**Hand-over after the visit: tray-to-fixture handling**

The customer tests small electronic modules. Operators now carry them by hand between trays and test fixtures, and two training colleges want the same machine. They need a desktop four-axis parallel-link arm with its controller in the base. We expect to sell 1,500 a year.

**Work**
- 500 g in normal use and 750 g at most, gripper included.
- The tool stays upright. Its flange works 250 to 370 mm from the arm's turning axis, with its face 60 to 300 mm above the table.
- The arm swings at least 140° either way, and the tool turns 180° either way.
- Every axis reaches 300°/s. The tool returns to a taught point within 0.1 mm.
- It runs full shifts with no greasing.
- When power fails or stop is pressed, the arm must not drop. The stop button has two channels.

**Place and connections**
- The base fits in 210 × 210 mm and bolts to their tables with M5 screws at 160 mm front to back and 180 mm across.
- 8 kg at most, because one person moves it between benches.
- Dry indoor rooms, IP20.
- Their adapter gives 48 V and 240 W.
- Grippers have four M3 screws on a 30 mm circle and an 8 mm pilot. Air comes in 4 mm tube.
- 16 inputs and 16 outputs at 24 V.

**Money and shop**

Factory cost should stay under 1,300 dollars. We are a machine shop that buys in its motors and electronic components. There is money for a few small moulds but none for large casting dies, and two fitters build each arm with hand tools.

---

**What the work area asks**

The flange hangs 69 mm below the wrist pivot and 66 mm ahead of it. The shoulder stands 43.5 mm ahead of the turning axis and 224 mm up. The far, high corner (370 out, 300 up) then puts the wrist √(260.5² + 145²) = 298 mm from the shoulder.

**Decisions**

1. **Two links of 175 mm.** I keep the angle between the link directions within 38° to 150°, because flatter parallelograms lose their leverage. The far corner then needs links of at least 298 / (2 cos 19°) = 158 mm. With 175 mm, the four corners take J2 from −11° to 72° and J3 from 2° to 95°. The axes have −25° to 85° and −25° to 105°.

2. **Arm motors on the turret.** An elbow motor is the simpler layout, but it weighs 0.66 kg and would add 0.66 × 9.81 × 0.175 = 1.1 N m to J2, a third of its static load. Instead, both motors lie crosswise behind the turning axis, one above the other with their shafts opposite. The left train turns the upper arm. The right one turns a 42 mm crank, which works the forearm's tail through a rod.

3. **Two belt stages per axis.** Precision reducers would strain the cost aim. One belt stage of 15:1 from a 16-tooth pulley needs 242 teeth, a wheel 231 mm across and wider than the base. Two stages fit: 16:68, then 18:64 for the arm axes and 18:82 for J1. The three trains share motor pulley, saddle, first wheel, first belt, pinion shaft and bearing cartridge, which saves set-ups.

4. **Torque, axis by axis** (belts taken at 90 %).

| Axis | Needed | Rated / peak |
|---|---|---|
| J1 | 0.30 kg m² to 300°/s in 0.25 s: 6.3 N m | 5.6 / 11.2 |
| J2 | 1.9 kg × 9.81 × 0.175 = 3.3 N m, plus about 2 to accelerate | 4.4 / 8.7 |
| J3 | 1.46 kg × 9.81 × 0.175 = 2.5 N m, plus about 2 | 4.4 / 8.7 |
| J4 | 750 g block, 80 mm square, in 0.1 s: 0.04 N m | 0.16 / 0.32 |

   Static loads stay under the rated torque; accelerating draws on the peak. At the peak the second belts pull 8.7 / 0.0306 = 285 N. I expect 16 mm of AT3 belt with six teeth in mesh to bear about 360 N.

5. **An arm carried on both sides.** The turret is two 6 mm plates, 62 mm apart, on a milled floor. Each plate holds two 6803 bearings. The right shaft passes through the arm's right ear and ends in a bearing inside the left shaft, so neither side carries the arm alone.

6. **Levelling without a motor.** Two parallelograms in series keep the wrist upright. Their 45 mm levers stand at 150° and 50° from forward, square to the links at mid-range. At the ends of travel they still have 26 and 19 mm of leverage.

7. **Play taken out at the joints.** Repeatability decides this. A locknut clamps the J1 bearings' inner rings on a sleeve. At the elbow a screw clamps the inner rings along a hollow axle. Each capped levelling pivot has a shim on one side and a wave washer on the other.

8. **Stops and brakes.** Only J2 and J3 can drop, so only their motors have power-off brakes. Either stop channel cuts motor power, sets the brakes and shorts the windings. A J1 runaway carries 0.30 × 5.24² / 2 = 4 J into a polyurethane buffer at ±162°. Sleeved dowels in arcs of the output wheels stop J2 and J3 just under 4° past their ranges.

9. **Base and cables.** The drive board lies on the foot plate, which takes its heat through gap pads, so there is no fan. The controller board lies above it and the I/O board stands behind the rear panel. There a 5 V suppressor diode on each line of the conveyor's encoder clamps the spikes that its cable would bring in. Eight lines rise through the 18 mm bore of the J1 shaft. About 0.3 m between clamp and grommet takes the twist. Four lines, one of them the 4 mm air tube, go on through the rear link, over the elbow and into the front link.

10. **Tool flange on the J4 motor's shaft.** This saves a bearing set and mass at the wrist. The price is that the motor's own bearings take every knock on the gripper; its maker must give their permitted loads before release.

**Making 1,500 a year**

- *Extruded aluminium:* base shell, front shield, upper arm, levelling links, wrist fork, motor bracket and wrist housing. A base shell from solid would start as a 9 kg block. Sections stay constant, and milling opens them afterwards.
- *Laser-cut aluminium:* foot plate, deck, side plates, rear panel and base tops. They stay flat; bearing seats are milled.
- *Milled 6061:* crank, rod, forearm, elbow cheeks, saddles and turret floor.
- *Turned:* 6061 housings and cartridges, with bearing seat and flange face in one chucking; C45 shafts; stainless pivot parts and tool flange.
- *Hobbed:* toothed wheels and pinions.
- *Moulded ABS:* two turret covers and the wrist's vent cap, the only moulds. The covers have 2 mm walls and 1.5° draft.
- *Bought:* motors, motor pulleys, belts, sealed bearings, fasteners, connectors and fittings.

**Building and servicing**

1. Fit the two lower boards to the foot plate. Build the J1 drive on its deck, set it on its pillars and wire it.
2. Lower the shell over the open base. Fit the rear panel, turret floor and base tops.
3. Fit bearings and pinions to both side plates, and mount the left plate.
4. Build forearm, rod and cheeks as one group. Join it to the upper arm, crank and shafts, and close the right plate on them.
5. Add wheels, motors and belts. Set belt tension in the slots.
6. Add levelling links, wrist, J4 motor and flange.
7. Lead the harness on into turret and arm, set the encoder zeros with a 3 mm gauge pin (for J1 with the rear top off), test brakes and stop, and fit the covers.

The capped pivots open from outside with a key. The J4 leads part at a plug in the front link. The encoders' backup cell lies under the rear top.

**Check against the brief**

- Work area: met at all four corners. Upright tool: met by the parallelograms' geometry; tilt from play in their pivots is to be tested. Swing: met, ±160°. Tool turn: met, ±360°.
- 500 g and 750 g: met on static torque; the heating of motors and boards and the J4 motor's bearings in continuous work are to be tested.
- 300°/s: met on gearing, with motors at 970 rpm (J1) and 760 rpm (J2, J3).
- 0.1 mm: to be tested; belt stretch is the main doubt.
- No greasing: met, with sealed bearings throughout; their life is to be tested.
- No drop, two-channel stop: to be tested. Brakes and both channels are there, but the brakes' holding torque isn't specified yet: J2 needs 3.3 / 15.1 = 0.22 N m at its motor. The arm also sinks a little before the brakes grip; how far must be measured and put to the buyer. And they hold through the belts, so a broken belt would let it fall. Before release, a life test must set the hours after which the belts of J2 and J3 are changed, well short of breaking. The manual must forbid hands under the arm unless it is propped.
- Base: met, 190 × 190 mm and 200 mm deep over the power socket, with the table's bolt pattern.
- **8 kg: missed.** I estimate 8.55 kg: base 3.2, turret 3.55, arm and wrist 1.8. The J1 wheel has a groove 12 mm deep turned into it from below, because solid it would weigh 0.07 kg more; at J1's peak the 5 mm web that is left bears a shear of 11.2 / 0.023 = 487 N on 723 mm², under 1 MPa. At least 0.75 kg must still come out before release, 0.2 of it to cover an error in the estimate: the base shell, which carries none of the arm, must be bent from thin sheet instead, with new seats for the screws that its ribs now take, and the turret's plates and floor and the deck lightened, with their stiffness worked out again. The first arm so built is to be weighed.
- 240 W: met, by a cap in the controller. All axes at peak torque and full speed take 151 / 0.9 = 168 W. Motor and drive losses and up to 72 W for the 24 V supply come on top: 168 + 72 is 240 W before any loss. So the controller works out from the phase currents what the motor bridges take, and eases all axes together before that passes 120 W. The 24, 12 and 5 V supplies take at most (72 + 6 + 10) / 0.9 = 98 W, with their converters taken at 90 %, and 240 − 120 − 98 = 22 W are left for the two brakes, whose draw the motors' maker must confirm. The torques needed in 4 take (6.3 + 5.3 + 4.5) × 5.24 / 0.9 = 94 W, and what losses add is to be tested: if it is over 26 W, three axes that start together take longer to reach full speed than in 4.
- IP20: to be tested with the test finger; no joint is sealed against dust or water.
- Gripper face: met for pilots up to 2.8 mm long, because a screw head lies behind them; the buyer has still to say how long theirs are. Air: met, by one 4 mm tube from inlet to outlet. 16 inputs and 16 outputs: met, on 32 of the 40 poles of the two large terminal blocks.
- 1,300 dollars: not costed; that takes quotes and shop times, before release. Belts, shared trains, extrusions and only three moulds serve it.
- Two fitters with hand tools, 1,500 a year: not shown. Many bearings and pins are pressed in, so a timed trial build must prove the tools and the hours.

Weak spots still open:
- J2 and J3 cannot use their full ranges together. The controller must hold J3 between 52° under and 60° over J2: beyond that the drive rod loses leverage, and at 62° over the links meet. No buffer backs this limit yet; one between crank and upper arm must be added before release.
- The belt's 360 N needs the supplier's confirmation.
- The 24 V electronic fuse, the step-down converter's response to load steps and the sockets' resistance to static discharge need bench tests.

The model doesn't have the changes named above yet: it still has the extruded base shell and the unlightened turret plates and floor and deck, and it lacks the buffer between crank and upper arm, the brakes' holding torque and the belt-change hours.

design.py (build123d, millimetres) builds the pieces and their assembly, and ends with product, the parts list, where each made piece names the folder of its shop programs. Its other words: bodies: what moves as one, the first standing still; joins: how the copies of a body hold; joints: a tree, each at 0 in the pose drawn; loops: pins that close a linkage; couples: gears, screws, belts and cables; cables: drawn only; order: each copy with the way it comes from, and how far; show: about six seconds of the product at work; stands: false if it is held, hung or bolted down; mounted: what a wall, door or bench holds; yearly: how many are made in a year; spec: the ratings, loads, sizes and flows of such a product; drives: what moves each axis; tools: tool points with their payload. Part 1 of 4:

FILE: design.py
"""Desktop four-axis parallel-link arm with its controller in the base."""
import math
from collections import namedtuple
from functools import cache

from build123d import *


def polar(radius, angle, about=(0, 0)):
    return (about[0] + radius * math.cos(math.radians(angle)), about[1] + radius * math.sin(math.radians(angle)))


def ring(radius, count, start=0, about=(0, 0)):
    return [polar(radius, start + 360 * k / count, about) for k in range(count)]


def grid(xs, ys):
    return [(x, y) for x in xs for y in ys]


def bearing_to(a, b):
    return math.degrees(math.atan2(b[1] - a[1], b[0] - a[0]))


def meeting(a, from_a, b, from_b):
    """The point at two distances from a and b, to the left of the way from a to b."""
    apart = math.dist(a, b)
    return polar(from_a, bearing_to(a, b) + math.degrees(math.acos((from_a ** 2 + apart ** 2 - from_b ** 2) / (2 * from_a * apart))), a)


# ---------------------------------------------------------------- axes; side-view points are (x, z)
J2_POSE, J3_POSE = 45, 45  # upper arm from the vertical, forearm down from the horizontal
J1_RANGE, J2_RANGE, J3_RANGE, J4_RANGE = (-160, 160), (-25, 85), (-25, 105), (-360, 360)
LINK, CRANK, LEVEL = 175, 42, 45
REAR_ANGLE, FRONT_ANGLE = 150, 50
UPPER_ANGLE, FORE_ANGLE = 90 - J2_POSE, -J3_POSE
SHOULDER = (43.5, 224)
ELBOW = polar(LINK, UPPER_ANGLE, SHOULDER)
WRIST = polar(LINK, FORE_ANGLE, ELBOW)
ANCHOR, ELBOW_REAR = polar(LEVEL, REAR_ANGLE, SHOULDER), polar(LEVEL, REAR_ANGLE, ELBOW)
ELBOW_FRONT, WRIST_TOP = polar(LEVEL, FRONT_ANGLE, ELBOW), polar(LEVEL, FRONT_ANGLE, WRIST)
CRANK_PIN, TAIL_PIN = polar(-CRANK, FORE_ANGLE, SHOULDER), polar(-CRANK, FORE_ANGLE, ELBOW)
TOOL_AHEAD, TOOL_DROP = 66, 69

# ---------------------------------------------------------------- standard sizes
PITCH = {2: 0.4, 2.5: 0.45, 3: 0.5, 4: 0.7, 5: 0.8, 6: 1, 8: 1.25, 10: 1, 12: 1}  # ISO 261; fine from 10
CLEAR = {2: 2.4, 2.5: 2.9, 3: 3.4, 4: 4.5, 5: 5.5, 8: 9}  # ISO 273
SINK = {2: 4.5, 3: 6.8, 4: 9, 5: 11.2}  # ISO 10642 heads
BEARINGS = {684: (4, 9, 4), 695: (5, 13, 4), 688: (8, 16, 5), 6900: (10, 22, 6), 6801: (12, 21, 5), 6803: (17, 26, 5), 6005: (25, 47, 12)}
LEAD, TIGHT, SNUG, PLAY = 0.3, 0.02, 0.01, 0.03  # lead-in chamfer, close fit, a bearing's or key's press fit, pilot fit
PRESS, SLIP = 0.03, 0.01  # a turned spigot in a reamed hole; a g6 pin in a bearing or a reamed hole
PIN, FLOAT = 4, 0.3  # pivot pins; end float of a bearing that doesn't locate
RELIEF = 0.3  # a spigot or dowel ends so far short of the face beyond it, so that only the flange seats
LOCK_WASHER = {3: (3.2, 5.5, 0.45), 8: (8.4, 13, 0.8)}  # serrated, for screws with a short grip

# ---------------------------------------------------------------- base
FOOT, FOOT_T, BASE_H, BASE_W, BASE_R, BASE_FRONT, BASE_EDGE = 190, 5, 109, 170, 10, 100, 0.5
BASE_REAR, BASE_MID = BASE_FRONT - FOOT, BASE_FRONT - FOOT / 2
SHELL_WALL, REAR_WALL, PORT_R = 4, 6, 4.5
RIM, TOP_GAP = 2.5, 0.2
TOP_T = 1.5  # less than the gap under the turret, so that the tops lift over the rim and slide out
NOTCH_W, NOTCH_IN = 24, 4.5  # for a fingertip under the rear top
LEDGE_Y, BOLT_X, PEG_X, LEDGE_SLOT = 90, 80, 60, 60
PORT_Y, SEAM_SCREW = 75.5, 5.5
CORNER_PORTS = grid((BASE_MID - 86, BASE_MID + 86), (-PORT_Y, PORT_Y))
SEAM_PORTS = grid((-SEAM_SCREW, SEAM_SCREW), (-PORT_Y, PORT_Y))
LAMP, LAMP_D, LAMP_CORE = (79, 63), 13, 10
PANEL_W, PANEL_TOP, PANEL_T, WINDOW_W, WINDOW_Z, DOOR_W = 146, 105, 2, 141, (31, 97), 122  # the window passes the controller, and the door its sockets
PANEL_SCREWS = grid((-66.5, 66.5), (15, 101))  # (y, z)
POWER_SOCKET, POWER_SWITCH, AIR_INLET = (58, 41), (30, 58), (-60, 59.5)  # (y, z)
DECK_Z, DECK_T, PILLAR_D = 69, 6, 14
PILLARS = [(0, -62), (0, 62), (83, -65), (79, 8)]
J1_BEARING_Z, J1_HOUSING_D, J1_FLANGE_D, J1_SCREW_R = (33, 55), 56, 74, 32.5
J1_BODY_D, J1_BORE, J1_END_Z, J1_PEG = 45, 18, 25, 5
J1_PEG_R, J1_PEG_IN, J1_PEG_RUN, J1_WELL, J1_LAND = 17.5, 8, 0.6, (6.5, 13.5), 29.4  # the first dowel's depth in the wheel, and the play along the dowels' slots; the screws' counterbores; what bears on an inner ring
J1_PEGS, J1_WHEEL_SCREWS = ring(J1_PEG_R, 2), [polar(J1_PEG_R, angle) for angle in (60, 120, 240, 300)]
J1_GROOVE = (46, 70, 12)  # lightens the wheel from below: inner and outer diameter, depth
# The turret's lug meets the buffer at 162 degrees either way. A runaway's 4 J press it in 3.3 with 2.5 kN, which is 600 MPa in the lug and 220 in the post
STOP_AT, LUG_T, LUG_W, LUG_R, POST_FOOT, POST_PILOT, POST_STEP, BUFFER = (-54, 0), 4, 8, 55.5, 22, 2, 12, (10, 25, 14)
CELL, CELL_AT = (14.5, 50.5), (-62, 72.5, 92)  # IEC ER14505, under the rear top
RESISTOR, RESISTOR_AT, RESISTOR_HOLES = (28, 16, 14), (6, 28), grid((-18, 18), [0])  # takes the braking energy

# ---------------------------------------------------------------- the eight lines through the J1 shaft
Lane = namedtuple("Lane", "d at side high")  # diameter, place in the bore, and place in the band that lies on the foot plate
LANES = {"J2 power": Lane(4, polar(5.6, -148), -2, 2), "J3 power": Lane(4, polar(5.6, 148), 2, 2), "J2 encoder": Lane(3, polar(6, -92), -5.5, 2), "J3 encoder": Lane(3, polar(6, 92), 5.5, 2),
         "J4 power": Lane(3, polar(6, -45), -5, 5.8), "J4 encoder": Lane(3, polar(6, 0), -2, 5.8), "tool": Lane(3, polar(6, 45), 5, 5.8), "air": Lane(4, (0, 0), 1.5, 5.8)}
LOOP_X, LOOP_R, BAND, BAND_CLAMP_T = 55, 21, (14.4, 7.6), 12
BAND_CLAMP = (18, -2 * LOOP_R)
BUSH_BORE, BUSH_LIP, GROMMET_LIP, TUBE_D, TUBE_SEAT, TUBE_TOP = 16.4, 1, 1.5, 22, 20, 165

# ---------------------------------------------------------------- boards
BOARD_T, IO_T, BOARD_Y, BOARD_REAR, DRIVE_FRONT, CONTROL_FRONT = 1.6, 2.4, 70, -83, -21, -33
SPACER_H, GAP_PAD, STANDOFF_H, STANDOFF_STUD, IO_STANDOFF_H = 3, (10, 12, 3.5), 25, 8, 8  # the pads are squeezed to the spacers' height
DRIVE_Z = FOOT_T + SPACER_H
CONTROL_Z = DRIVE_Z + BOARD_T + STANDOFF_H
CONTROL_NOTCH, CONTROL_TAB = (-56, 44), (BASE_REAR + PANEL_T + 0.5, -60, 16)  # the tab carries the sockets up to the panel
BOARD_HOLES = [(-78, -65), (-38, -65), (-38, 65), (-78, 38), (-78, -12)]
BRIDGE_X, BRIDGE_PITCH = -48, 27
BRIDGES = [(BRIDGE_X, BRIDGE_PITCH * (1.5 - k)) for k in range(4)]  # J1 to J4
BRIDGE_SCREWS = grid([BRIDGE_X], (-BRIDGE_PITCH, BRIDGE_PITCH))
MOTOR_SOCKETS = [(DRIVE_FRONT - 6, y + 1.5) for _, y in BRIDGES]
SUPPLY_SOCKET, RESISTOR_SOCKET, DRIVE_LINK, CONTROL_IO_LINK = (-76, 60), (DRIVE_FRONT - 4, 28.5), (-58, -65), (-57, 36)
ENCODER_SOCKETS = [(CONTROL_FRONT - 4, y) for y in (46, -20, -32, -44)]
TOOL_SOCKET, LAMP_SOCKET, CELL_SOCKET = (CONTROL_FRONT - 4, -55.5), (CONTROL_FRONT - 4, 56.5), (-50, 50)
TERMINAL, SMALL_TERMINAL, LAN, USB = (38, 13, 14), (13, 13, 14), (21.3, 16, 13.5), (17, 14.5, 15.5)
LAN_SOCKETS, USB_SOCKET = [(BASE_REAR + LAN[0] / 2, y) for y in (-49.5, -28.5)], (BASE_REAR + USB[0] / 2, 6)
LAN_PEGS, USB_PEGS = [(3.25, 10.94, 5.715), (1.63, 13.99, 7.745)], [(2.3, 10.33, 6.57), (2.3, 16.01, 6.57)]  # the sockets' catalogue holes: diameter, behind the mouth, off the middle
IO_W, IO_H, IO_Z, IO_X = 132, 27, 82.5, BASE_REAR + PANEL_T + IO_STANDOFF_H
IO_HOLES = grid((-62, 62), (-9, 9)) + [(0, -9)]
IO_TERMINALS, IO_SMALL, IO_LINK = [(-23, 0), (23, 0)], [(-51.5, 0), (51.5, 0)], (28, -9.5)

# ---------------------------------------------------------------- belt trains; heights count outward from the turret's middle plane
BELT_PITCH, BELT_BACK, CORD, GROOVE_ROOT, GROOVE_DEPTH, GROOVE_FLANK = 3, 0.8, 0.205, 1.5, 1, 25  # profile AT3
HOB = 0.9  # the module that comes nearest; shift and backlash bring its grooves within 0.06 of the profile
MOTOR_TEETH, FIRST_TEETH, PINION_TEETH, OUTPUT_TEETH, J1_TEETH = 16, 68, 18, 64, 82
FIRST_BELT_W, SECOND_BELT_W, LONG_BELT, SHORT_BELT = 10, 16, 300, 252
PLATE_IN, PLATE_OUT = 31, 37
SECOND_H, SECOND_W, FIRST_H, FIRST_W = 38.5, SECOND_BELT_W + 1, 61, FIRST_BELT_W + 1  # inner faces and widths of the toothed rims
SECOND_TOP, FIRST_TOP = SECOND_H + SECOND_W, FIRST_H + FIRST_W
MOTOR_FACE, SADDLE_TOP, MOTOR_SIDE, MOTOR_PILOT, MOTOR_PCD, MOTOR_SHAFT, MOTOR_SHAFT_L = 47, 51, 40, 30, 46, 8, 25  # 40 frame servo face
BRAKE_MOTOR_L, J1_MOTOR_L = 107, 72
SADDLE_SCREWS, TAKE_UP = grid((-26, 26), (-5.5, 5.5)), 1
CARTRIDGE_SCREWS = [polar(17, angle) for angle in (150, -150, 80, -80)]  # from the way to the large wheel: all four lie beside the belt, under the first wheel's holes
CARTRIDGE_D, CARTRIDGE_BODY, CARTRIDGE_LIP, CARTRIDGE_BEARINGS, GUIDE_D = 42, 28, 19, (5, 25), 20.5
FIRST_WEB, OUTPUT_WEB, DISH_D, LIGHT_HOLE, LIGHT_R = 68, 51, 46, 10, 16


def belt_centres(length, large, small):
    """How far apart two wheels stand on a belt of that pitch length."""
    spans, unlike = length - BELT_PITCH * (large + small) / 2, BELT_PITCH * (large - small) / (2 * math.pi)
    apart = spans / 2
    for _ in range(20):
        lean = math.asin(unlike / apart)
        apart = (spans / 2 - lean * unlike) / math.cos(lean)
    return apart


FIRST_CENTRES = belt_centres(LONG_BELT, FIRST_TEETH, MOTOR_TEETH)  # all three first stages take the same belt
OUTPUT_CENTRES, J1_CENTRES = belt_centres(SHORT_BELT, OUTPUT_TEETH, PINION_TEETH), belt_centres(LONG_BELT, J1_TEETH, PINION_TEETH)
LOW_MOTOR, HIGH_MOTOR = (-42, 146), (-42, 201)
RIGHT_PINION, LEFT_PINION = (meeting(SHOULDER, OUTPUT_CENTRES, motor, FIRST_CENTRES) for motor in (LOW_MOTOR, HIGH_MOTOR))
J1_SLIDE, J1_MOTOR_SLIDE = -31.5, 93.5
J1_PINION = polar(J1_CENTRES, J1_SLIDE)
J1_MOTOR = polar(FIRST_CENTRES, J1_MOTOR_SLIDE, J1_PINION)
J1_DATUM = DECK_Z - PLATE_OUT
FIRST_KEY, OUTPUT_KEY, KEY_L = (3, 1.8), (4, 2.5), 10  # DIN 6885: width, depth in the shaft
FIRST_KEY_H, OUTPUT_KEY_H = 61.5, 44.5
OUTPUT_SEAT, TAPER, PULLER_HOLES = 16, 0.1, ring(13.5, 2, 150)  # the end screw's 5 kN make the 1:10 taper hold 27 N m; the key only clocks the wheel
END_WASHER = (22, 3.5)
SNAP_RING, SNAP_GROOVE = (16.2, 19.2, 1), 1.1  # SW 17
# A sleeved dowel in each plate runs in one of the output wheel's two arcs, and stops J2 or J3 just past its range
ARM_STOP_R, ARM_STOP_ANGLE, ARM_STOP_PIN, ARM_BUFFER, OVERRUN, J2_CLOCK = 22, 200, (6, 20), (10, 6.5), 3, -20
# A gauge pin through each last wheel sets its encoder's zero: into the deck at J1 = 0, and into the plates at J2 = J3 = 45
GAUGE, J1_GAUGE, ARM_GAUGE_R, ARM_GAUGE_ANGLE = 3, (-33, 0), 25.5, 100

# ---------------------------------------------------------------- turret
FLOOR_X, FLOOR_W, FLOOR_Z, RAIL_X, RAIL_IN, RAIL_Z = (-30, 66), 87, (111, 119), (-20, 55), 21.5, 130
FLOOR_SCREWS, FLOOR_PEG = ring(17, 6, 30), J1_PEGS[0]  # the floor's dowel stands in the same hole as the wheel's
RAIL_SCREWS, RAIL_PEGS = [(x, 125) for x in (-11, 17, 46)], [(x, 125) for x in (3, 31)]
TURRET_FRONT, TURRET_TOP, NOSE_R, CHIN, CHIN_R = 83, 259, 36, (42, 160), 41
PLATE_REAR, PLATE_BACK_Z, EAR = -74.5, (122.5, 227), [(29, TURRET_TOP + 1), (4, TURRET_TOP + 1), (-29.5, 231)]
SHIELD_INSET, SHIELD_TOP, SHIELD_BACK, SHIELD_WALL = 3.5, 194, 57, 4
SHIELD_SCREWS, TIE_ROD = [(72, 186), (68, 144)], (-42, 173.5)
PLATE_SCREW_SUNK = 0.2  # the covers' rims pass over these heads without touching them
HOUSING_D, HOUSING_IN, HOUSING_EDGE, HOUSING_PILOT, HOUSING_SCREWS, SHOULDER_BEARINGS = 62, 24.3, 1.5, 30, ring(23.5, 4, 45), (25.5, 30.5)
HOUSING_OUT = SHOULDER_BEARINGS[1] + BEARINGS[6803][2]
COVER_REAR, COVER_Z, COVER_WALL, COVER_EDGE, SKIRT_END = -78, (119.5, 230.5), 2, 4, -30.5
HUMP_FOOT, HUMP_SLOPE, STEP_Z = -2, 47, 173
RIGHT_BULGE, LEFT_BULGE = [RIGHT_PINION, (-41, 146)], [LEFT_PINION, (-44, 202)]
RIGHT_FACES, LEFT_FACES = (54, 63, 76), (59, 63, 76)  # low face, motor box, belt bulge
RIGHT_WELLS, LEFT_WELLS, WELL_D = [(0, 220), (-69, 164), (-3, 147)], [(0, 221), (-69, 220), (-8, 181)], 6.2

# ---------------------------------------------------------------- arm; each link lies along x from its first pivot, and z runs across the robot
UPPER_V, UPPER_IN, UPPER_OUT, UPPER_WIDE, UPPER_RAMP, UPPER_HUB, UPPER_EYE = (-1, 11), 15, 21.5, 23.5, 52, 20, 11
UPPER_WEB, UPPER_WEB_T, HUB_RECESS, HUB_FLANGE, HUB_SCREW_R = (42, 141), 3, 19.5, 36, 14.2
RAMP_ANGLE, EDGE = 30, 0.8
FORE_V, FORE_HALF, FORE_BOSS, EYE_R, EYE_HALF, TAIL_HALF = (-15, 2), 8, 9.5, 8, 4.7, 3
ROD_V, ROD_HALF, FORK_HALF, FORK_L = (-5, 3), 8, EYE_HALF + 0.5, (34, 50)  # the forks clear crank and tail with the arm folded
ROD_SEAT, ROD_HEAD, ROD_PILOT = 7, (8, 0.8), 1.8
CRANK_HUB, CRANK_HALF, CRANK_W = 9, 9, 10
CRANK_EAR, SLIT, PINCH_SCREWS, CRANK_PEG_L = 13, 1, grid([9.2], (-5, 5)), 20  # the two screws clamp the hub with 22 N m; the cross pin only clocks it
CHEEK_R, CHEEK_H, CHEEK_STEP, CHEEK_HUB, CHEEK_BOSS, CHEEK_EDGE = 54, (11.5, 15), 30, (9, 14), 9, 6
ELBOW_SEAT, ELBOW_PIN, ELBOW_HEAD, CHEEK_LIP = 10, 6, (12, 1.5), 0.7
CAP_D, CAP_T, CAP_SCREW_R, CAP_HOLE, COLLAR_D, COLLAR_H = 20, 2, 6.75, 6.2, 5.5, 0.5
CAP_RING, PIVOT_HEAD, PIVOT_SHOULDER, PIVOT_THREAD = (7, 9, 0.8), 0.9, 6, 6  # the shim or wave washer in a cap, and the pivots' shoulder screws
SPACER_SEAT, FORK_SEATS, COLLAR_SEAT = 6, (7, 8.5), (8, 5)
LEVEL_EYE, LEVEL_BACK, LEVEL_RECESS, CLAMP_SCREW = 10, 3, 1.5, 12.5
REAR_IN, REAR_OUT, REAR_WIDE, REAR_BOSS, REAR_RAMP = 21.8, 25.5, 29, 30.5, 50
REAR_V, REAR_FRAME, REAR_LEGS, REAR_PAD, REAR_RECESS = (2, 31.5), 21, (45, 40), (26, 52, 36, 2.5), (60, 136)
REAR_CLAMP = 122  # below the sweep of the forearm's tail
GUARD_SCREWS, GUARD_T, GUARD_RUN, GUARD_NOTCH, GUARD_SEAT = (17, 33), 2, (12, 28), 23, 3.2  # along the lower leg
FRONT_IN, FRONT_OUT, FRONT_TOP, FRONT_ROUND, FRONT_CLAMP, FRONT_STOCK = 20.3, 24, 16.7, 4, 16.5, 0.6
FRONT_BELLY = [(46, -4.5), (68, -20), (142, -20), (163, -6.5)]
FRONT_PANEL = [(47, 0), (69, -15.5), (142, -15.5), (160, -3), (160, 4), (156, 8), (51, 8), (47, 4)]
PAD_W, PAD_H, FITTINGS, FITTING_D = 18, 1.5, (87.5, 112.5, 137.5), (12, 10, 10)  # button, tool socket, air outlet
HARNESS_W, TUBE_W, CABLE_GRIP, TUBE_GRIP = 13.4, 4.6, 2.7, 3.8  # three 3 mm cables and the 4 mm tube, side by side
WRIST_PLUG = (95, 115)  # along the front link
# Where they bend with J2, the arm's lines run in two lanes a side, through a clip on the side plate and one in the rear link, which keep them off crank and rod
INNER_LANE, OUTER_LANE, TURRET_CLIP, LINK_CLIP = 14, 17.5, (1, 205), 45
CLIP_WINDOW, CLIP_GAP, CLIP_WALL, CLIP_L, CLIP_FOOT, CLIP_SCREW = (12.3, 19.7), 4.4, 1, 5, 2, 7.5

# ---------------------------------------------------------------- wrist, from the wrist pivot
FORK_IN, FORK_OUT, FORK_FRONT, FORK_WEB, FORK_WEB_TOP = 13.3, 17, 38.5, 31, 14
FORK_CHIN = [(0, -22), (24, -22, 3), (34, -32, 3)]
J4_FACE, J4_SIDE, J4_L, J4_PCD = -38, 38, 60, 45  # 38 frame servo face
BRACKET_T, BRACKET_HALF, POST_HALF, BRACKET_HEEL = 6, 19.3, 12, 35
BRACKET_SCREWS = grid((-28, 4), (-7, 7))  # (height, across)
CASE, CASE_WALL, CASE_R, CASE_Z, CASE_SCREW_Z = 42, 1.5, 2, (-46.5, 26), -41.5
VENT_H, VENT_TOP, VENT_W, VENT_PITCH, VENT_COUNT = 5.5, 32, 1.6, 3, 5
FLANGE_D, FLANGE_T, FLANGE_HUB, FLANGE_H, FLANGE_PCD, FLANGE_SET = 40, 3.5, 15, 15, 30, 10.5
FLANGE_PILOT, FLANGE_SEAT, FLANGE_SLOT, FLANGE_SLOT_ANGLE = 4.5, TOOL_DROP + J4_FACE - MOTOR_SHAFT_L, (3, 2, 2.5), 135  # a web between the tool's pilot and the shaft's end; the slot for the tool's dowel


# ================================================================ sketch and feature helpers
def wrap(*circles):
    """The face inside a band laid counter-clockwise round circles (x, y, r); r < 0 is a hollow, no r a sharp corner."""
    circles = [(*c, 0)[:3] for c in circles]
    spans = []
    for (x0, y0, r0), (x1, y1, r1) in zip(circles, circles[1:] + circles[:1]):
        lean = (r0 - r1) / math.hypot(x1 - x0, y1 - y0)
        out = math.degrees(math.atan2(y1 - y0, x1 - x0) - math.acos(lean if abs(lean) < 1 - 1e-9 else math.copysign(1, lean)))
        spans.append((polar(r0, out, (x0, y0)), polar(r1, out, (x1, y1)), out))
    edges = []
    for (x, y, r), (_, come, first), (go, reach, last) in zip(circles, spans[-1:] + spans, spans):
        sweep = (last - first) % 360 if r > 0 else -((first - last) % 360)
        if r and math.dist(come, go) > 1e-4:
            edges.append(Edge.make_three_point_arc(come, polar(r, first + sweep / 2, (x, y)), go))
        if math.dist(go, reach) > 1e-4:
            edges.append(Edge.make_line(go, reach))
    return Face(Wire(edges))


def blends(*corners):
    """The circles that round the corners (x, y, r) of a counter-clockwise polygon."""
    circles = []
    for before, corner, after in zip(corners[-1:] + corners, corners, corners[1:] + corners[:1]):
        at, r = Vector(corner[:2]), (*corner, 0)[2]
        a, b = (Vector(before[:2]) - at).normalized(), (Vector(after[:2]) - at).normalized()
        centre = at + (a + b).normalized() * (r / math.sin(math.radians(a.get_angle(b) / 2))) if r else at
        circles.append((centre.X, centre.Y, math.copysign(r, b.cross(a).Z)))
    return circles


def outline(*corners):
    return wrap(*blends(*corners))


def block(x0, x1, y0, y1, r=0):
    return outline((x0, y0, r), (x1, y0, r), (x1, y1, r), (x0, y1, r))


def square(side, r=0):
    return block(-side / 2, side / 2, -side / 2, side / 2, r)


def disc(d, at=(0, 0)):
    return Face(Wire.make_circle(d / 2, Plane(origin=at)))


def slot(width, run, at=(0, 0), angle=0):
    return wrap((*polar(-run / 2, angle, at), width / 2), (*polar(run / 2, angle, at), width / 2))


def arc_slot(width, radius, start, end):
    """A round-ended slot along an arc about the origin."""
    middle, outer, inner = (start + end) / 2, radius + width / 2, radius - width / 2
    tip = lambda angle, way: polar(width / 2, angle + way * 90, polar(radius, angle))
    points = [polar(outer, start), polar(outer, middle), polar(outer, end), tip(end, 1), polar(inner, end), polar(inner, middle), polar(inner, start), tip(start, -1), polar(outer, start)]
    return Face(Wire([Edge.make_three_point_arc(*points[k:k + 3]) for k in range(0, 8, 2)]))


def hexagon(flats):
    return wrap(*ring(flats / math.sqrt(3), 6))


def neck(x, radius, edge, r, way, side):
    """The hollow of radius r between a boss at (x, 0) and the straight edge y = edge, toward way; side is 1 on top."""
    y = edge + side * r
    return (x + way * math.sqrt((radius + r) ** 2 - y ** 2), y, -r)


def pad(faces, start, end, plane=Plane.XY, mode=Mode.ADD):
    """Extrudes faces between two heights over a plane."""
    faces = faces if isinstance(faces, list) else [faces]
    extrude([plane.offset(start).location * face for face in faces], end - start, dir=plane.z_dir, mode=mode)


def pocket(faces, start, end, plane=Plane.XY):
    pad(faces, start, end, plane, Mode.SUBTRACT)


def spin(points, mode=Mode.ADD):
    """Revolves a half section of (diameter, height) points about z."""
    revolve(Face(Wire.make_polygon([(d / 2, 0, z) for d, z in points])), Axis.Z, mode=mode)


def steps(start, *lands, lead=LEAD):
    """Half-section points of a shaft from start through lands (diameter, end), with its outer corners chamfered."""
    points = []
    for k, (d, end) in enumerate(lands):
        first, last = k == 0 or lands[k - 1][0] < d - 2.5 * lead, k == len(lands) - 1 or lands[k + 1][0] < d - 2.5 * lead
        points += [(d - 2 * lead, start), (d, start + lead)] if first and lead else [(d, start)]
        points += [(d, end - lead), (d - 2 * lead, end)] if last and lead else [(d, end)]
        start = end
    return points


def shaft(start, *lands, lead=LEAD):
    spin([(0, start), *steps(start, *lands, lead=lead), (0, lands[-1][1])])


def bore(start, *lands, leads=(LEAD, LEAD)):
    """A stepped bore from start through lands (diameter, end), with lead-ins at its two ends."""
    (first, _), (last, end) = lands[0], lands[-1]
    points = steps(start, *lands, lead=0)
    points[:1] = [(first + 2 * leads[0], start), (first, start + leads[0])] if leads[0] else points[:1]
    points[-1:] = [(last, end - leads[1]), (last + 2 * leads[1], end)] if leads[1] else points[-1:]
    spin([(0, start), *points, (0, end)], Mode.SUBTRACT)


def recess(d, at, face, floor):
    """A round seat from a face down to its floor, with a lead-in."""
    lead = face + math.copysign(LEAD, floor - face)
    section = [(0, face), (d / 2 + LEAD, face), (d / 2, lead), *[(d / 2, floor)] * (abs(floor - lead) > 1e-6), (0, floor)]
    add(Pos(*at) * Solid.revolve(Face(Wire.make_polygon([(r, 0, z) for r, z in section])), 360, Axis.Z), mode=Mode.SUBTRACT)


def mouth(d, at, face, way):
    """The lead-in at the far end of a reamed hole; way points into the hole."""
    recess(d, at, face, face + way * LEAD)


def dowel_slot(piece, at, face, floor):
    """A radial slot for one of the J1 hub's dowels, with a lead-in: it takes the torque and leaves the distance free."""
    pocket(slot(J1_PEG + TIGHT, J1_PEG_RUN, at), floor, face)
    chamfer([edge for edge in piece.edges() if (edge @ 0.5 - Vector(*at, face)).length < J1_PEG / 2 + J1_PEG_RUN and abs((edge @ 0.5).Z - face) < 0.01], LEAD)


def break_edge(piece, height, size):
    """Chamfers the outline of the largest face at a height."""
    chamfer(piece.faces().filter_by(Plane.XY).filter_by_position(Axis.Z, height - 0.01, height + 0.01).sort_by(SortBy.AREA)[-1].outer_wire().edges(), size)


Drilling = namedtuple("Drilling", "at along kind d depth reach sink seat")
POINT = 0.3  # a drill's point, in diameters


def holes(piece, points, start, end, d, kind="drill", sink=0, seat=None, blind=False, plane=Plane.XY):
    """Drilled, reamed or tapped holes from height start to end; sink: countersink diameter; seat: counterbore (diameter, depth)."""
    depth, along = abs(end - start), plane.z_dir * math.copysign(1, end - start)
    core = d - PITCH[d] if kind == "tap" else d - 0.2 if kind == "ream" else d
    reach = depth + (2 * PITCH[d] if kind == "tap" else 0.6 if kind == "ream" else 0) if blind else None
    mouth = [(sink, 0), (d, (sink - d) / 2)] if sink else [(seat[0], 0), seat, (d, seat[1])] if seat else [(d, 0)]
    foot = [(d, depth), *([(core, depth), (core, reach)] if reach > depth else []), (0, reach + POINT * core)] if blind else [(d, depth), (0, depth)]
    cutter = Solid.revolve(Face(Wire.make_polygon([(0, 0, 0), *[(a / 2, 0, z) for a, z in mouth + foot]])), 360, Axis.Z)
    places = [plane.from_local_coords((x, y, start)) for x, y in points]
    add([Plane(at, z_dir=along).location * cutter for at in places], mode=Mode.SUBTRACT)
    piece.drillings = getattr(piece, "drillings", []) + [Drilling(tuple(at), tuple(along), kind, d, depth, reach, sink, seat) for at in places]


def done(piece):
    """The built solid, with the list of its holes for the shop."""
    solid = piece.part
    solid.drillings = getattr(piece, "drillings", [])
    return solid


def both(start, end):
    return [(start, end), (-start, -end)]


def ramp(foot, low, high, side):
    """Raises a link's side from height low to high for x short of foot, by a slope."""
    top = foot - (high - low) / math.tan(math.radians(RAMP_ANGLE))
    pocket(Face(Wire.make_polygon([(foot, side * low), (2 * LINK, side * low), (2 * LINK, side * (high + 5)), (top, side * (high + 5)), (top, side * high)])), -60, 60, Plane.XZ)


ALONG = Plane.YZ  # sections of links: (across the link in its plane, across the robot)
BACK = Plane(origin=(0, 0, 0), x_dir=(1, 0, 0), z_dir=(0, -1, 0))  # a link's underside: (x, z), heights toward -y


# ================================================================ base
def base_outline(inset=0):
    return block(BASE_REAR + inset, BASE_FRONT - inset, inset - BASE_W / 2, BASE_W / 2 - inset, BASE_R - inset)


def turned(points, about, angle):
    return [polar(math.hypot(x, y), math.degrees(math.atan2(y, x)) + angle, about) for x, y in points]


CLAMP_SCREWS = grid([0], (-CLAMP_SCREW, CLAMP_SCREW))
BAND_SCREWS = turned(CLAMP_SCREWS, BAND_CLAMP, 0)


@cache
def make_foot_plate():
    with BuildPart() as p:
        pad(block(BASE_REAR, BASE_FRONT, -FOOT / 2, FOOT / 2, BASE_R), 0, FOOT_T)
        break_edge(p, FOOT_T, BASE_EDGE)
        ledges = (-LEDGE_Y, LEDGE_Y)
        pocket([disc(CLEAR[5], at) for at in grid((BASE_MID - BOLT_X, BASE_MID + BOLT_X), ledges)], 0, FOOT_T)
        pocket([disc(CLEAR[4], at) for at in grid((BASE_MID - PEG_X, BASE_MID + PEG_X), ledges)], 0, FOOT_T)
        pocket([slot(CLEAR[4], LEDGE_SLOT - CLEAR[4], (BASE_MID, y)) for y in ledges], 0, FOOT_T)
        holes(p, CORNER_PORTS, 0, FOOT_T, CLEAR[4], sink=SINK[4])
        holes(p, PILLARS, 0, FOOT_T, CLEAR[5], sink=SINK[5])
        holes(p, BAND_SCREWS, 0, FOOT_T, CLEAR[3], sink=SINK[3])
        holes(p, BOARD_HOLES + BRIDGE_SCREWS + turned(RESISTOR_HOLES, RESISTOR_AT, 0), FOOT_T, 0, 3, "tap")
    return done(p)


def shell_section():
    with BuildSketch() as room:
        add(block(BASE_REAR + REAR_WALL, BASE_FRONT - SHELL_WALL, SHELL_WALL - BASE_W / 2, BASE_W / 2 - SHELL_WALL))
        for x, y in CORNER_PORTS + SEAM_PORTS:  # screw ribs
            with Locations((x, y + math.copysign(PORT_R, y))):
                SlotCenterToCenter(2 * PORT_R, 2 * PORT_R, rotation=90, mode=Mode.SUBTRACT)
        for x, y in CORNER_PORTS:
            with Locations((x + math.copysign(PORT_R, x), y + math.copysign(PORT_R, y))):
                RectangleRounded(4 * PORT_R, 4 * PORT_R, PORT_R, mode=Mode.SUBTRACT)
    with BuildSketch() as section:
        add(base_outline())
        add(room.sketch, mode=Mode.SUBTRACT)
    return section.face()


def finger_notch():
    return block(BASE_REAR - 10, BASE_REAR + NOTCH_IN, -NOTCH_W / 2, NOTCH_W / 2, 6.2)


@cache
def make_base_shell():
    """Its rear is open to the foot plate, so that it is lowered last, over the wired boards and the deck."""
    door, window, (sill, lintel) = DOOR_W / 2, WINDOW_W / 2, WINDOW_Z
    half = [(door, 0), (door, sill), (window, sill, 3.2), (window, lintel, 3.2)]
    with BuildPart() as p:
        pad(shell_section(), FOOT_T, BASE_H)
        break_edge(p, BASE_H, BASE_EDGE)
        pocket(base_outline(RIM), BASE_H - TOP_T, BASE_H)
        pocket(finger_notch(), PANEL_TOP, BASE_H)
        pocket(block(-PANEL_W / 2 - TOP_GAP, PANEL_W / 2 + TOP_GAP, -FOOT_T, PANEL_TOP + TOP_GAP, 5.2), BASE_REAR, BASE_REAR + PANEL_T, Plane.YZ)
        pocket(outline(*half, *[(-y, z, *r) for y, z, *r in half[::-1]]), BASE_REAR, BASE_REAR + REAR_WALL + 0.5, Plane.YZ)
        holes(p, CORNER_PORTS + SEAM_PORTS, BASE_H - TOP_T, BASE_H - TOP_T - 5.5, 2, "tap", blind=True)
        holes(p, CORNER_PORTS, FOOT_T, FOOT_T + 9, 4, "tap", blind=True)
        holes(p, PANEL_SCREWS, BASE_REAR + PANEL_T, BASE_REAR + REAR_WALL, 3, "tap", plane=Plane.YZ)
    return done(p)


def top_cover(side):
    """One half of the base top; the halves meet across the J1 shaft."""
    with BuildPart() as p:
        pad(base_outline(RIM + TOP_GAP), BASE_H - TOP_T, BASE_H)
        split(bisect_by=Plane.YZ.offset(side * TOP_GAP / 2), keep=Keep.TOP if side > 0 else Keep.BOTTOM)
        pocket(disc(J1_BODY_D + 2), BASE_H - TOP_T, BASE_H)
        holes(p, [at for at in CORNER_PORTS + SEAM_PORTS if at[0] * side > 0], BASE_H, BASE_H - TOP_T, CLEAR[2], sink=SINK[2])
        if side > 0:
            pocket(disc(LAMP_D + 0.6, LAMP), BASE_H - TOP_T, BASE_H)
    return done(p)


@cache
def make_front_top():
    return top_cover(1)


@cache
def make_rear_top():
    return top_cover(-1)


@cache
def make_light_ring():
    """Stands with its lamp on the deck, so that the front top comes off without them."""
    with BuildPart() as p:
        shaft(-6, (LAMP_D, 0), lead=0.2)
        bore(-6, (LAMP_CORE + 0.1, 0), leads=(LEAD, 0))
    return done(p)


def opening(size, at):
    return block(at[0] - size[0] / 2 - 0.4, at[0] + size[0] / 2 + 0.4, at[1] - size[1] / 2 - 0.4, at[1] + size[1] / 2 + 0.4)


@cache
def make_rear_panel():
    """Lies in (y, z), its outer face at height 0. Its layout is"""
    with BuildPart() as p:
        half, low = PANEL_W / 2, FOOT_T + TOP_GAP
        pad(outline((-half, low, 1), (half, low, 1), (half, PANEL_TOP, 5), (-half, PANEL_TOP, 5)), 0, PANEL_T)
        sill = CONTROL_Z + BOARD_T
        pocket([opening(LAN[1:], (y, sill + LAN[2] / 2)) for _, y in LAN_SOCKETS] + [opening(USB[1:], (USB_SOCKET[1], sill + USB[2] / 2))], 0, PANEL_T)
        pocket([opening(TERMINAL, (y, IO_Z)) for y, _ in IO_TERMINALS] + [opening(SMALL_TERMINAL, (y, IO_Z)) for y, _ in IO_SMALL], 0, PANEL_T)
        pocket([opening((18.4, 12.1), POWER_SWITCH), disc(12.2, POWER_SOCKET), disc(10.2, AIR_INLET)], 0, PANEL_T)
        pocket([disc(CLEAR[3], at) for at in PANEL_SCREWS + [(y, IO_Z + z) for y, z in IO_HOLES]], 0, PANEL_T)
    return done(p)


def bare_board(shape, fixings, thick=BOARD_T, pegs=()):
    with BuildPart() as p:
        pad(shape, 0, thick)
        pocket([disc(3.2, at) for at in fixings] + [disc(d, at) for d, at in pegs], 0, thick)
    return done(p)


DRIVE_OUTLINE = [(BOARD_REAR, -BOARD_Y), (DRIVE_FRONT, -BOARD_Y), (DRIVE_FRONT, BOARD_Y), (BOARD_REAR, BOARD_Y)]
CONTROL_OUTLINE = [(BOARD_REAR, -BOARD_Y), (CONTROL_FRONT, -BOARD_Y), (CONTROL_FRONT, BOARD_Y), (CONTROL_NOTCH[0], BOARD_Y), CONTROL_NOTCH, (BOARD_REAR, CONTROL_NOTCH[1]),
                   (BOARD_REAR, CONTROL_TAB[2]), (CONTROL_TAB[0], CONTROL_TAB[2]), CONTROL_TAB[:2], (BOARD_REAR, CONTROL_TAB[1])]
IO_OUTLINE = [(-IO_W / 2, -IO_H / 2), (IO_W / 2, -IO_H / 2), (IO_W / 2, IO_H / 2), (-IO_W / 2, IO_H / 2)]
BOARD_CORNER = 1.5


def board_shape(corners):
    return outline(*[(*c, BOARD_CORNER) for c in corners])


@cache
def make_drive_board():
    return bare_board(board_shape(DRIVE_OUTLINE), BOARD_HOLES + BRIDGE_SCREWS)


@cache
def make_controller_board():
    pegs = [(d, (BASE_REAR + back, y + side * half)) for sockets, kinds in ((LAN_SOCKETS, LAN_PEGS), ([USB_SOCKET], USB_PEGS)) for _, y in sockets for d, back, half in kinds for side in (-1, 1)]
    return bare_board(board_shape(CONTROL_OUTLINE), BOARD_HOLES, pegs=pegs)


@cache
def make_io_board():
    return bare_board(board_shape(IO_OUTLINE), IO_HOLES, IO_T)


def motor_window(at, angle=0):
    reach, half = MOTOR_SIDE / 2 + TAKE_UP + 0.5, MOTOR_SIDE / 2 + 0.5
    return outline(*[(*c, 2) for c in turned([(-reach, -half), (reach, -half), (reach, half), (-reach, half)], at, angle)])


def cartridge_slots(at, angle):
    """The pinion shaft's way through a plate, narrower than its bearing, and the slots that tension the second belt."""
    return [slot(16, 2 * TAKE_UP, at, angle), *[slot(CLEAR[3] + 0.2, 2 * TAKE_UP, c, angle) for c in turned(CARTRIDGE_SCREWS, at, angle)]]


@cache
def make_deck():
    """Carries the whole J1 drive. It is"""
    low, step = DECK_Z - DECK_T, J1_BEARING_Z[1] + BEARINGS[6005][2]
    with BuildPart() as p:
        pad(outline((-68, -14, 8), (-7, -70, 8), (91, -73, 8), (87, 68, 8), (78, 79.5, 4), (30, 79.5, 4), (20, 70, 4), (-7, 70, 8), (-68, 14, 8)), low, DECK_Z)
        pocket([motor_window(J1_MOTOR, J1_MOTOR_SLIDE), *cartridge_slots(J1_PINION, J1_SLIDE + 180)], low, DECK_Z)
        bore(low, (J1_HOUSING_D, step), (42, DECK_Z), leads=(LEAD, 0))
        recess(POST_FOOT, STOP_AT, DECK_Z, DECK_Z - POST_PILOT)
        holes(p, ring(J1_SCREW_R, 4, 20), DECK_Z, low, CLEAR[4], sink=SINK[4])
        holes(p, PILLARS, DECK_Z, low, CLEAR[5], sink=SINK[5])
        holes(p, [*turned(SADDLE_SCREWS, J1_MOTOR, J1_MOTOR_SLIDE), LAMP], DECK_Z, low, 3, "tap")
        holes(p, [STOP_AT], DECK_Z, low, CLEAR[8])
        holes(p, [J1_GAUGE], DECK_Z, low, GAUGE, "ream")
    return done(p)


def post(d, length, thread, depth):
    with BuildPart() as p:
        shaft(0, (d, length), lead=0.5)
        holes(p, [(0, 0)], 0, depth, thread, "tap", blind=True)
        holes(p, [(0, 0)], length, length - depth, thread, "tap", blind=True)
    return done(p)


@cache
def make_pillar():
    return post(PILLAR_D, DECK_Z - DECK_T - FOOT_T, 5, 13)


@cache
def make_stop_post():
    """Its foot is piloted in the deck. It is"""
    with BuildPart() as p:
        shaft(-POST_PILOT, (POST_FOOT - PLAY, POST_STEP), (BUFFER[0], POST_STEP + BUFFER[2]), lead=0.5)
        holes(p, [(0, 0)], -POST_PILOT, 10 - POST_PILOT, 8, "tap", blind=True)
    return done(p)


@cache
def make_stop_lug():
    """Lies between the J1 wheel and the shaft's shoulder, on the dowels of both: one in a hole, one in a slot. It is"""
    side, tip, root = LUG_W / 2, 2, 8
    flank = [(LUG_R - 10, -side - root, -root), (LUG_R - tip, tip - side, tip)]
    with BuildPart() as p:
        pad(wrap((0, 0, J1_BODY_D / 2 + 3), *flank, *[(x, -y, r) for x, y, r in flank[::-1]]), 0, LUG_T)
        pocket(disc(BEARINGS[6005][0] + 0.4), 0, LUG_T)
        dowel_slot(p, J1_PEGS[1], LUG_T, 0)
        holes(p, J1_PEGS[:1], LUG_T, 0, J1_PEG + TIGHT, "ream", sink=J1_PEG + 2 * LEAD)
        holes(p, J1_WHEEL_SCREWS, LUG_T, 0, CLEAR[3])
    return done(p)


@cache
def make_harness_clamp():
    """Holds the eight lines where their loop begins."""
    with BuildPart() as p:
        pad(block(-4, 4, -CLAMP_SCREW - 4, CLAMP_SCREW + 4, 1), 0, BAND_CLAMP_T)
        pocket(block(-5, 5, -BAND[0] / 2, BAND[0] / 2), 0, BAND[1])
        holes(p, CLAMP_SCREWS, 0, BAND_CLAMP_T, 3, "tap")
    return done(p)


@cache
def make_j1_housing():
    """Both J1 bearings go in from above, onto a lip."""
    (_, outer, width), seat = BEARINGS[6005], DECK_Z - DECK_T
    low, top = J1_BEARING_Z[0] - 3, J1_BEARING_Z[1] + width - RELIEF
    with BuildPart() as p:
        shaft(low, (J1_HOUSING_D, seat - 6), (J1_FLANGE_D, seat), (J1_HOUSING_D - PLAY, top), lead=0.5)
        bore(low, (42, J1_BEARING_Z[0]), (outer - SNUG, top), leads=(0.5, 0.5))
        holes(p, ring(J1_SCREW_R, 4, 20), seat, seat - 6, 4, "tap")
    return done(p)


def sleeve(outer, inner, length, lead=0.2):
    with BuildPart() as p:
        shaft(0, (outer, length), lead=lead)
        bore(0, (inner, length), leads=(0, 0))
    return done(p)


@cache
def make_j1_spacer():
    _, outer, width = BEARINGS[6005]
    return sleeve(outer - 0.1, 42, J1_BEARING_Z[1] - J1_BEARING_Z[0] - width)

@cache
def make_j1_sleeve():
    """The locknut clamps both inner rings on it."""
    seat, _, width = BEARINGS[6005]
    length, neck_length = J1_BEARING_Z[1] - J1_BEARING_Z[0] - width, 3
    with BuildPart() as p:
        shaft(0, (J1_LAND, neck_length), (41, length - neck_length), (J1_LAND, length), lead=0.2)
        bore(0, (seat + 0.1, length))
    return done(p)


J1_WHEEL_TOP = J1_DATUM + SECOND_TOP
J1_SHOULDER_Z = J1_WHEEL_TOP + LUG_T
J1_THREAD_TOP = J1_BEARING_Z[0] + 2.5  # M25 x 1.5, for a KM5 locknut that draws both inner rings against their sleeve, which takes the bearings' play out


@cache
def make_j1_shaft():
    """Hollow for the harness."""
    journal, top = BEARINGS[6005][0], FLOOR_Z[0] + 2.8
    with BuildPart() as p:
        shaft(J1_END_Z, (journal - SLIP, J1_SHOULDER_Z), (J1_BODY_D, FLOOR_Z[0]), (journal - PLAY, top), lead=0.8)
        bore(J1_END_Z, (J1_BORE, top), leads=(1, 1))
        holes(p, FLOOR_SCREWS, FLOOR_Z[0], FLOOR_Z[0] - 10, 4, "tap", blind=True)
        holes(p, J1_PEGS, FLOOR_Z[0], J1_SHOULDER_Z, J1_PEG - TIGHT, "ream", sink=J1_PEG + 2 * LEAD)
        holes(p, J1_WHEEL_SCREWS, FLOOR_Z[0], J1_SHOULDER_Z, CLEAR[3], seat=J1_WELL)
    return done(p)


# ================================================================ belt trains
def tip_radius(teeth):
    return teeth * BELT_PITCH / (2 * math.pi) - CORD


def hob_blank(teeth):
    """The diameter that is hobbed; the tips are then turned to size."""
    return round(2 * (tip_radius(teeth) - GROOVE_DEPTH + 2.25 * HOB), 2)


def toothed(teeth):
    """The section of a pulley for AT3 belts; the edges of its teeth are rounded by tumbling."""
    tip, low, high = tip_radius(teeth), GROOVE_ROOT / 2, GROOVE_ROOT / 2 + GROOVE_DEPTH * math.tan(math.radians(GROOVE_FLANK))
    root, edges = tip - GROOVE_DEPTH, []
    at_root, at_tip = math.degrees(math.asin(low / root)), math.degrees(math.asin(high / tip))
    for k in range(teeth):
        mid, after = 360 * k / teeth, 360 * (k + 1) / teeth
        corners = [polar(tip, mid - at_tip), polar(root, mid - at_root), polar(root, mid + at_root), polar(tip, mid + at_tip)]
        edges += [Edge.make_line(a, b) for a, b in zip(corners, corners[1:])]
        edges.append(Edge.make_three_point_arc(corners[-1], polar(tip, (mid + after) / 2), polar(tip, after - at_tip)))
    return Face(Wire(edges))


def keyway_top(seat, key):
    return seat / 2 + key[0] - key[1] + 0.2


def keyway(seat, key, start, end):
    pocket(block(0, keyway_top(seat, key), -(key[0] + TIGHT) / 2, (key[0] + TIGHT) / 2), start, end)


def keyseat(seat, key, at):
    pocket(slot(key[0], KEY_L - key[0], (0, at), 90), seat / 2 - key[1], seat / 2 + 1, Plane.YZ)


def rim(teeth, start, end, blank):
    pad(disc(hob_blank(teeth)) if blank else toothed(teeth), start, end)


@cache
def make_j1_wheel(blank=False):
    """Centred by its bore and clocked by the first dowel; the second ends in the lug."""
    with BuildPart() as p:
        rim(J1_TEETH, SECOND_H, SECOND_TOP, blank)
        hub = J1_BEARING_Z[1] + BEARINGS[6005][2] - J1_DATUM
        pad(disc(J1_LAND), hub, SECOND_H)
        bore(hub, (BEARINGS[6005][0] + TIGHT, SECOND_TOP), leads=(LEAD, 0.8))
        inner, outer, web = J1_GROOVE[0], J1_GROOVE[1], SECOND_H + J1_GROOVE[2]
        spin([(inner, SECOND_H), (outer, SECOND_H), (outer, web), (inner, web)], Mode.SUBTRACT)
        if not blank:
            dowel_slot(p, J1_PEGS[0], SECOND_TOP, SECOND_TOP - J1_PEG_IN - 1)
        holes(p, [J1_GAUGE], SECOND_TOP, web, GAUGE, "ream")
        holes(p, J1_WHEEL_SCREWS, SECOND_TOP, SECOND_TOP - 7.5, 3, "tap", blind=True)
    return done(p)


@cache
def make_first_wheel(blank=False):
    seat = BEARINGS[6900][0]
    with BuildPart() as p:
        rim(FIRST_TEETH, FIRST_H, FIRST_TOP, blank)
        pad(disc(GUIDE_D), SECOND_TOP, FIRST_H)  # the hub also guides the second belt
        bore(SECOND_TOP, (seat + TIGHT, FIRST_WEB), (DISH_D, FIRST_TOP), leads=(LEAD, 0.5))
        holes(p, ring(LIGHT_R, 4, -10), FIRST_WEB, FIRST_H, LIGHT_HOLE)
        if not blank:
            keyway(seat, FIRST_KEY, SECOND_TOP, FIRST_WEB)
    return done(p)


def taper(height):
    """The diameter of the output wheel's seat, which is OUTPUT_SEAT three millimetres inside the hub."""
    return OUTPUT_SEAT - TAPER * (height - SECOND_H - 3)


# Where the stop's dowel lies in the wheel at the ends of J3's and of J2's travel.
STOP_ARCS = [(ARM_STOP_ANGLE - 180 + J3_RANGE[0] - OVERRUN, ARM_STOP_ANGLE - 180 + J3_RANGE[1] + OVERRUN),
             (90 - ARM_STOP_ANGLE - J2_CLOCK - J2_RANGE[1] - OVERRUN, 90 - ARM_STOP_ANGLE - J2_CLOCK - J2_RANGE[0] + OVERRUN)]
STOP_ARC_TOP = HOUSING_IN + ARM_STOP_PIN[1] + 0.7


def stop_arcs():
    return [arc_slot(ARM_BUFFER[0] + 0.6, ARM_STOP_R, *ends) for ends in STOP_ARCS]


@cache
def make_output_wheel(blank=False):
    with BuildPart() as p:
        rim(OUTPUT_TEETH, SECOND_H, SECOND_TOP, blank)
        spin([(0, SECOND_H), (taper(SECOND_H) + 1, SECOND_H), (taper(SECOND_H + 0.5), SECOND_H + 0.5), (taper(OUTPUT_WEB), OUTPUT_WEB), (0, OUTPUT_WEB)], Mode.SUBTRACT)
        bore(OUTPUT_WEB, (DISH_D - 4, SECOND_TOP), leads=(0, 0.5))
        if not blank:
            keyway(OUTPUT_SEAT, OUTPUT_KEY, SECOND_H, OUTPUT_WEB)
            pocket(stop_arcs(), SECOND_H, STOP_ARC_TOP)
        holes(p, PULLER_HOLES, SECOND_H, OUTPUT_WEB, 4, "tap")
        holes(p, [polar(ARM_GAUGE_R, ARM_GAUGE_ANGLE - FORE_ANGLE - 180)], SECOND_H, SECOND_TOP, GAUGE, "ream")
    return done(p)


@cache
def make_pinion_shaft(blank=False):
    """The intermediate shaft, with the second stage's small pulley cut on it. It is"""
    seat, low, top = BEARINGS[6900][0], CARTRIDGE_BEARINGS[0] + 0.2, FIRST_WEB - 0.2
    with BuildPart() as p:
        shaft(low, (seat, top))
        rim(PINION_TEETH, SECOND_H, SECOND_TOP, blank)
        holes(p, [(0, 0)], low, low + 9, 4, "tap", blind=True)
        holes(p, [(0, 0)], top, top - 9, 4, "tap", blind=True)
        if not blank:
            keyseat(seat, FIRST_KEY, FIRST_KEY_H)
    return done(p)


@cache
def make_belt_flange():
    with BuildPart() as p:
        shaft(PLATE_IN, (12.6, SECOND_H - 1), (GUIDE_D, SECOND_H), lead=0.2)
        bore(PLATE_IN, (BEARINGS[6900][0] + 0.1, SECOND_H), leads=(0, LEAD))
    return done(p)


@cache
def make_cartridge():
    """Holds the pinion shaft's two bearings and slides on the plate. It is"""
    low = CARTRIDGE_BEARINGS[0] - 2
    with BuildPart() as p:
        shaft(low, (CARTRIDGE_BODY, PLATE_IN - 6), (CARTRIDGE_D, PLATE_IN))
        bore(low, (CARTRIDGE_LIP, CARTRIDGE_BEARINGS[0]), (BEARINGS[6900][1] - SNUG, PLATE_IN))
        holes(p, CARTRIDGE_SCREWS, PLATE_IN, PLATE_IN - 6, 3, "tap")
    return done(p)


@cache
def make_cartridge_spacer():
    _, outer, width = BEARINGS[6900]
    return sleeve(outer - 0.1, CARTRIDGE_LIP, CARTRIDGE_BEARINGS[1] - CARTRIDGE_BEARINGS[0] - width)


@cache
def make_pinion_sleeve():
    """Takes the end screw's pull from inner ring to inner ring, past the balls. It is"""
    seat, _, width = BEARINGS[6900]
    return sleeve(12.6, seat + 0.1, CARTRIDGE_BEARINGS[1] - CARTRIDGE_BEARINGS[0] - width)


@cache
def make_motor_saddle():
    """Bridges the motor's window and slides to tension the first belt. It is"""
    half, waist, foot, reach = 21.5, MOTOR_SIDE / 2 + 0.5, 10.5, 31.5
    quarter = [(reach, foot, 2), (half, foot, 3.2), (half, half, 3)]
    upper = quarter + [(-x, y, r) for x, y, r in quarter[::-1]]
    with BuildPart() as p:
        pad(outline(*upper, *[(-x, -y, r) for x, y, r in upper]), PLATE_OUT, SADDLE_TOP)
        pocket([block(-waist, waist, -reach, reach), block(-reach, reach, foot + 3.2, reach), block(-reach, reach, -reach, -foot - 3.2)], PLATE_OUT, MOTOR_FACE)
        pocket(disc(MOTOR_PILOT + PLAY), MOTOR_FACE, SADDLE_TOP)
        pocket([slot(CLEAR[3] + 0.2, 2 * TAKE_UP, at) for at in SADDLE_SCREWS], PLATE_OUT, SADDLE_TOP)
        pocket([slot(6.2, 2 * TAKE_UP, at) for at in SADDLE_SCREWS], SADDLE_TOP - 3.2, SADDLE_TOP)
        holes(p, ring(MOTOR_PCD / 2, 2, 45), SADDLE_TOP, MOTOR_FACE, CLEAR[4], sink=SINK[4])
    return done(p)


# ================================================================ turret; plates and covers lie in (x, z), heights toward the right side
@cache
def make_turret_floor():
    with BuildPart() as p:
        pad(block(*FLOOR_X, -FLOOR_W / 2, FLOOR_W / 2, 3), *FLOOR_Z)
        break_edge(p, FLOOR_Z[1], BASE_EDGE)
        pad([block(*RAIL_X, RAIL_IN, PLATE_IN, 1), block(*RAIL_X, -PLATE_IN, -RAIL_IN, 1)], FLOOR_Z[1], RAIL_Z)
        bore(FLOOR_Z[0], (BEARINGS[6005][0], FLOOR_Z[0] + 3), (TUBE_SEAT, FLOOR_Z[1]))
        holes(p, FLOOR_SCREWS, FLOOR_Z[1], FLOOR_Z[0], CLEAR[4])
        holes(p, [FLOOR_PEG], FLOOR_Z[1], FLOOR_Z[0], J1_PEG + TIGHT, "ream")
        for start, end in both(PLATE_IN, RAIL_IN):
            holes(p, RAIL_SCREWS, start, end, 4, "tap", plane=Plane.XZ)
            holes(p, RAIL_PEGS, start, end, 3 - TIGHT, "ream", plane=Plane.XZ)
    return done(p)


@cache
def make_harness_tube():
    """Carries the J1 shaft's bore on upward, so that the lines have that length more to twist in. It is"""
    low = FLOOR_Z[0] + 3.2
    with BuildPart() as p:
        shaft(low, (TUBE_SEAT + 2 * TIGHT, FLOOR_Z[1]), (TUBE_D, TUBE_TOP))
        bore(low, (J1_BORE, TUBE_TOP))
    return done(p)


def chin_foot(radius):
    """Where an arc about the chin meets the floor's front face."""
    return (FLOOR_X[1], CHIN[1] - math.sqrt(radius ** 2 - (FLOOR_X[1] - CHIN[0]) ** 2) - 1e-3)


def plate_outline():
    low, high = PLATE_BACK_Z
    nose = (TURRET_FRONT - NOSE_R, TURRET_TOP - NOSE_R, NOSE_R)
    return wrap((PLATE_REAR + 3, low + 3, 3), (FLOOR_X[0], low), (FLOOR_X[0], FLOOR_Z[1]), (FLOOR_X[1], FLOOR_Z[1]), chin_foot(CHIN_R), (*CHIN, CHIN_R), nose,
                (EAR[0][0] + 1.5, TURRET_TOP), *EAR, (EAR[2][0], high), (PLATE_REAR + 3, high - 3, 3))


def side_plate(side, motor, pinion, wells):
    inner, outer = side * PLATE_IN, side * PLATE_OUT
    with BuildPart() as p:
        pad(plate_outline(), inner, outer)
        pocket([motor_window(LOW_MOTOR), motor_window(HIGH_MOTOR), *cartridge_slots(pinion, bearing_to(pinion, SHOULDER)), disc(23, SHOULDER)], inner, outer)
        recess(HOUSING_PILOT, SHOULDER, inner, side * HOUSING_OUT)
        holes(p, turned(HOUSING_SCREWS, SHOULDER, ARM_STOP_ANGLE), outer, inner, CLEAR[3], sink=SINK[3])
        holes(p, [polar(ARM_STOP_R, ARM_STOP_ANGLE, SHOULDER)], outer, inner, ARM_STOP_PIN[0] - TIGHT, "ream", sink=ARM_STOP_PIN[0] + 2 * LEAD)
        holes(p, [polar(ARM_GAUGE_R, ARM_GAUGE_ANGLE, SHOULDER)], outer, inner, GAUGE, "ream")
        holes(p, [*RAIL_SCREWS, *SHIELD_SCREWS, TIE_ROD], outer, inner, CLEAR[4], sink=SINK[4] + 2 * PLATE_SCREW_SUNK)
        holes(p, RAIL_PEGS, outer, inner, 3 + TIGHT, "ream")
        holes(p, turned(SADDLE_SCREWS, motor, 0) + wells + [polar(CLIP_SCREW, 0, TURRET_CLIP)], outer, inner, 3, "tap")
        holes(p, [ANCHOR], outer, inner, 6, "ream", seat=(10.5, 1))
    return done(p)


@cache
def make_right_plate():
    return side_plate(1, LOW_MOTOR, RIGHT_PINION, RIGHT_WELLS)


@cache
def make_left_plate():
    return side_plate(-1, HIGH_MOTOR, LEFT_PINION, LEFT_WELLS)


def shield_section():
    radius, front, w = CHIN_R - SHIELD_INSET, TURRET_FRONT - SHIELD_INSET, SHIELD_WALL
    brow = (front - 12, SHIELD_TOP - 12)
    with BuildSketch() as s:
        add(wrap((FLOOR_X[1] - w, FLOOR_Z[1]), (FLOOR_X[1], FLOOR_Z[1]), chin_foot(radius), (*CHIN, radius), (*brow, 12), (SHIELD_BACK, SHIELD_TOP), (SHIELD_BACK, SHIELD_TOP - w),
                 (*brow, w - 12), (*CHIN, w - radius), (FLOOR_X[1] - w, chin_foot(radius)[1] + 1)))
        with Locations(*SHIELD_SCREWS):
            Circle(4.2)  # screw ribs
        fillet([v for v in s.vertices() for at in SHIELD_SCREWS if abs(math.dist((v.X, v.Y), at) - 4.2) < 0.01 and abs(v.Y - at[1]) > 0.01], 0.6)
    return s.face()
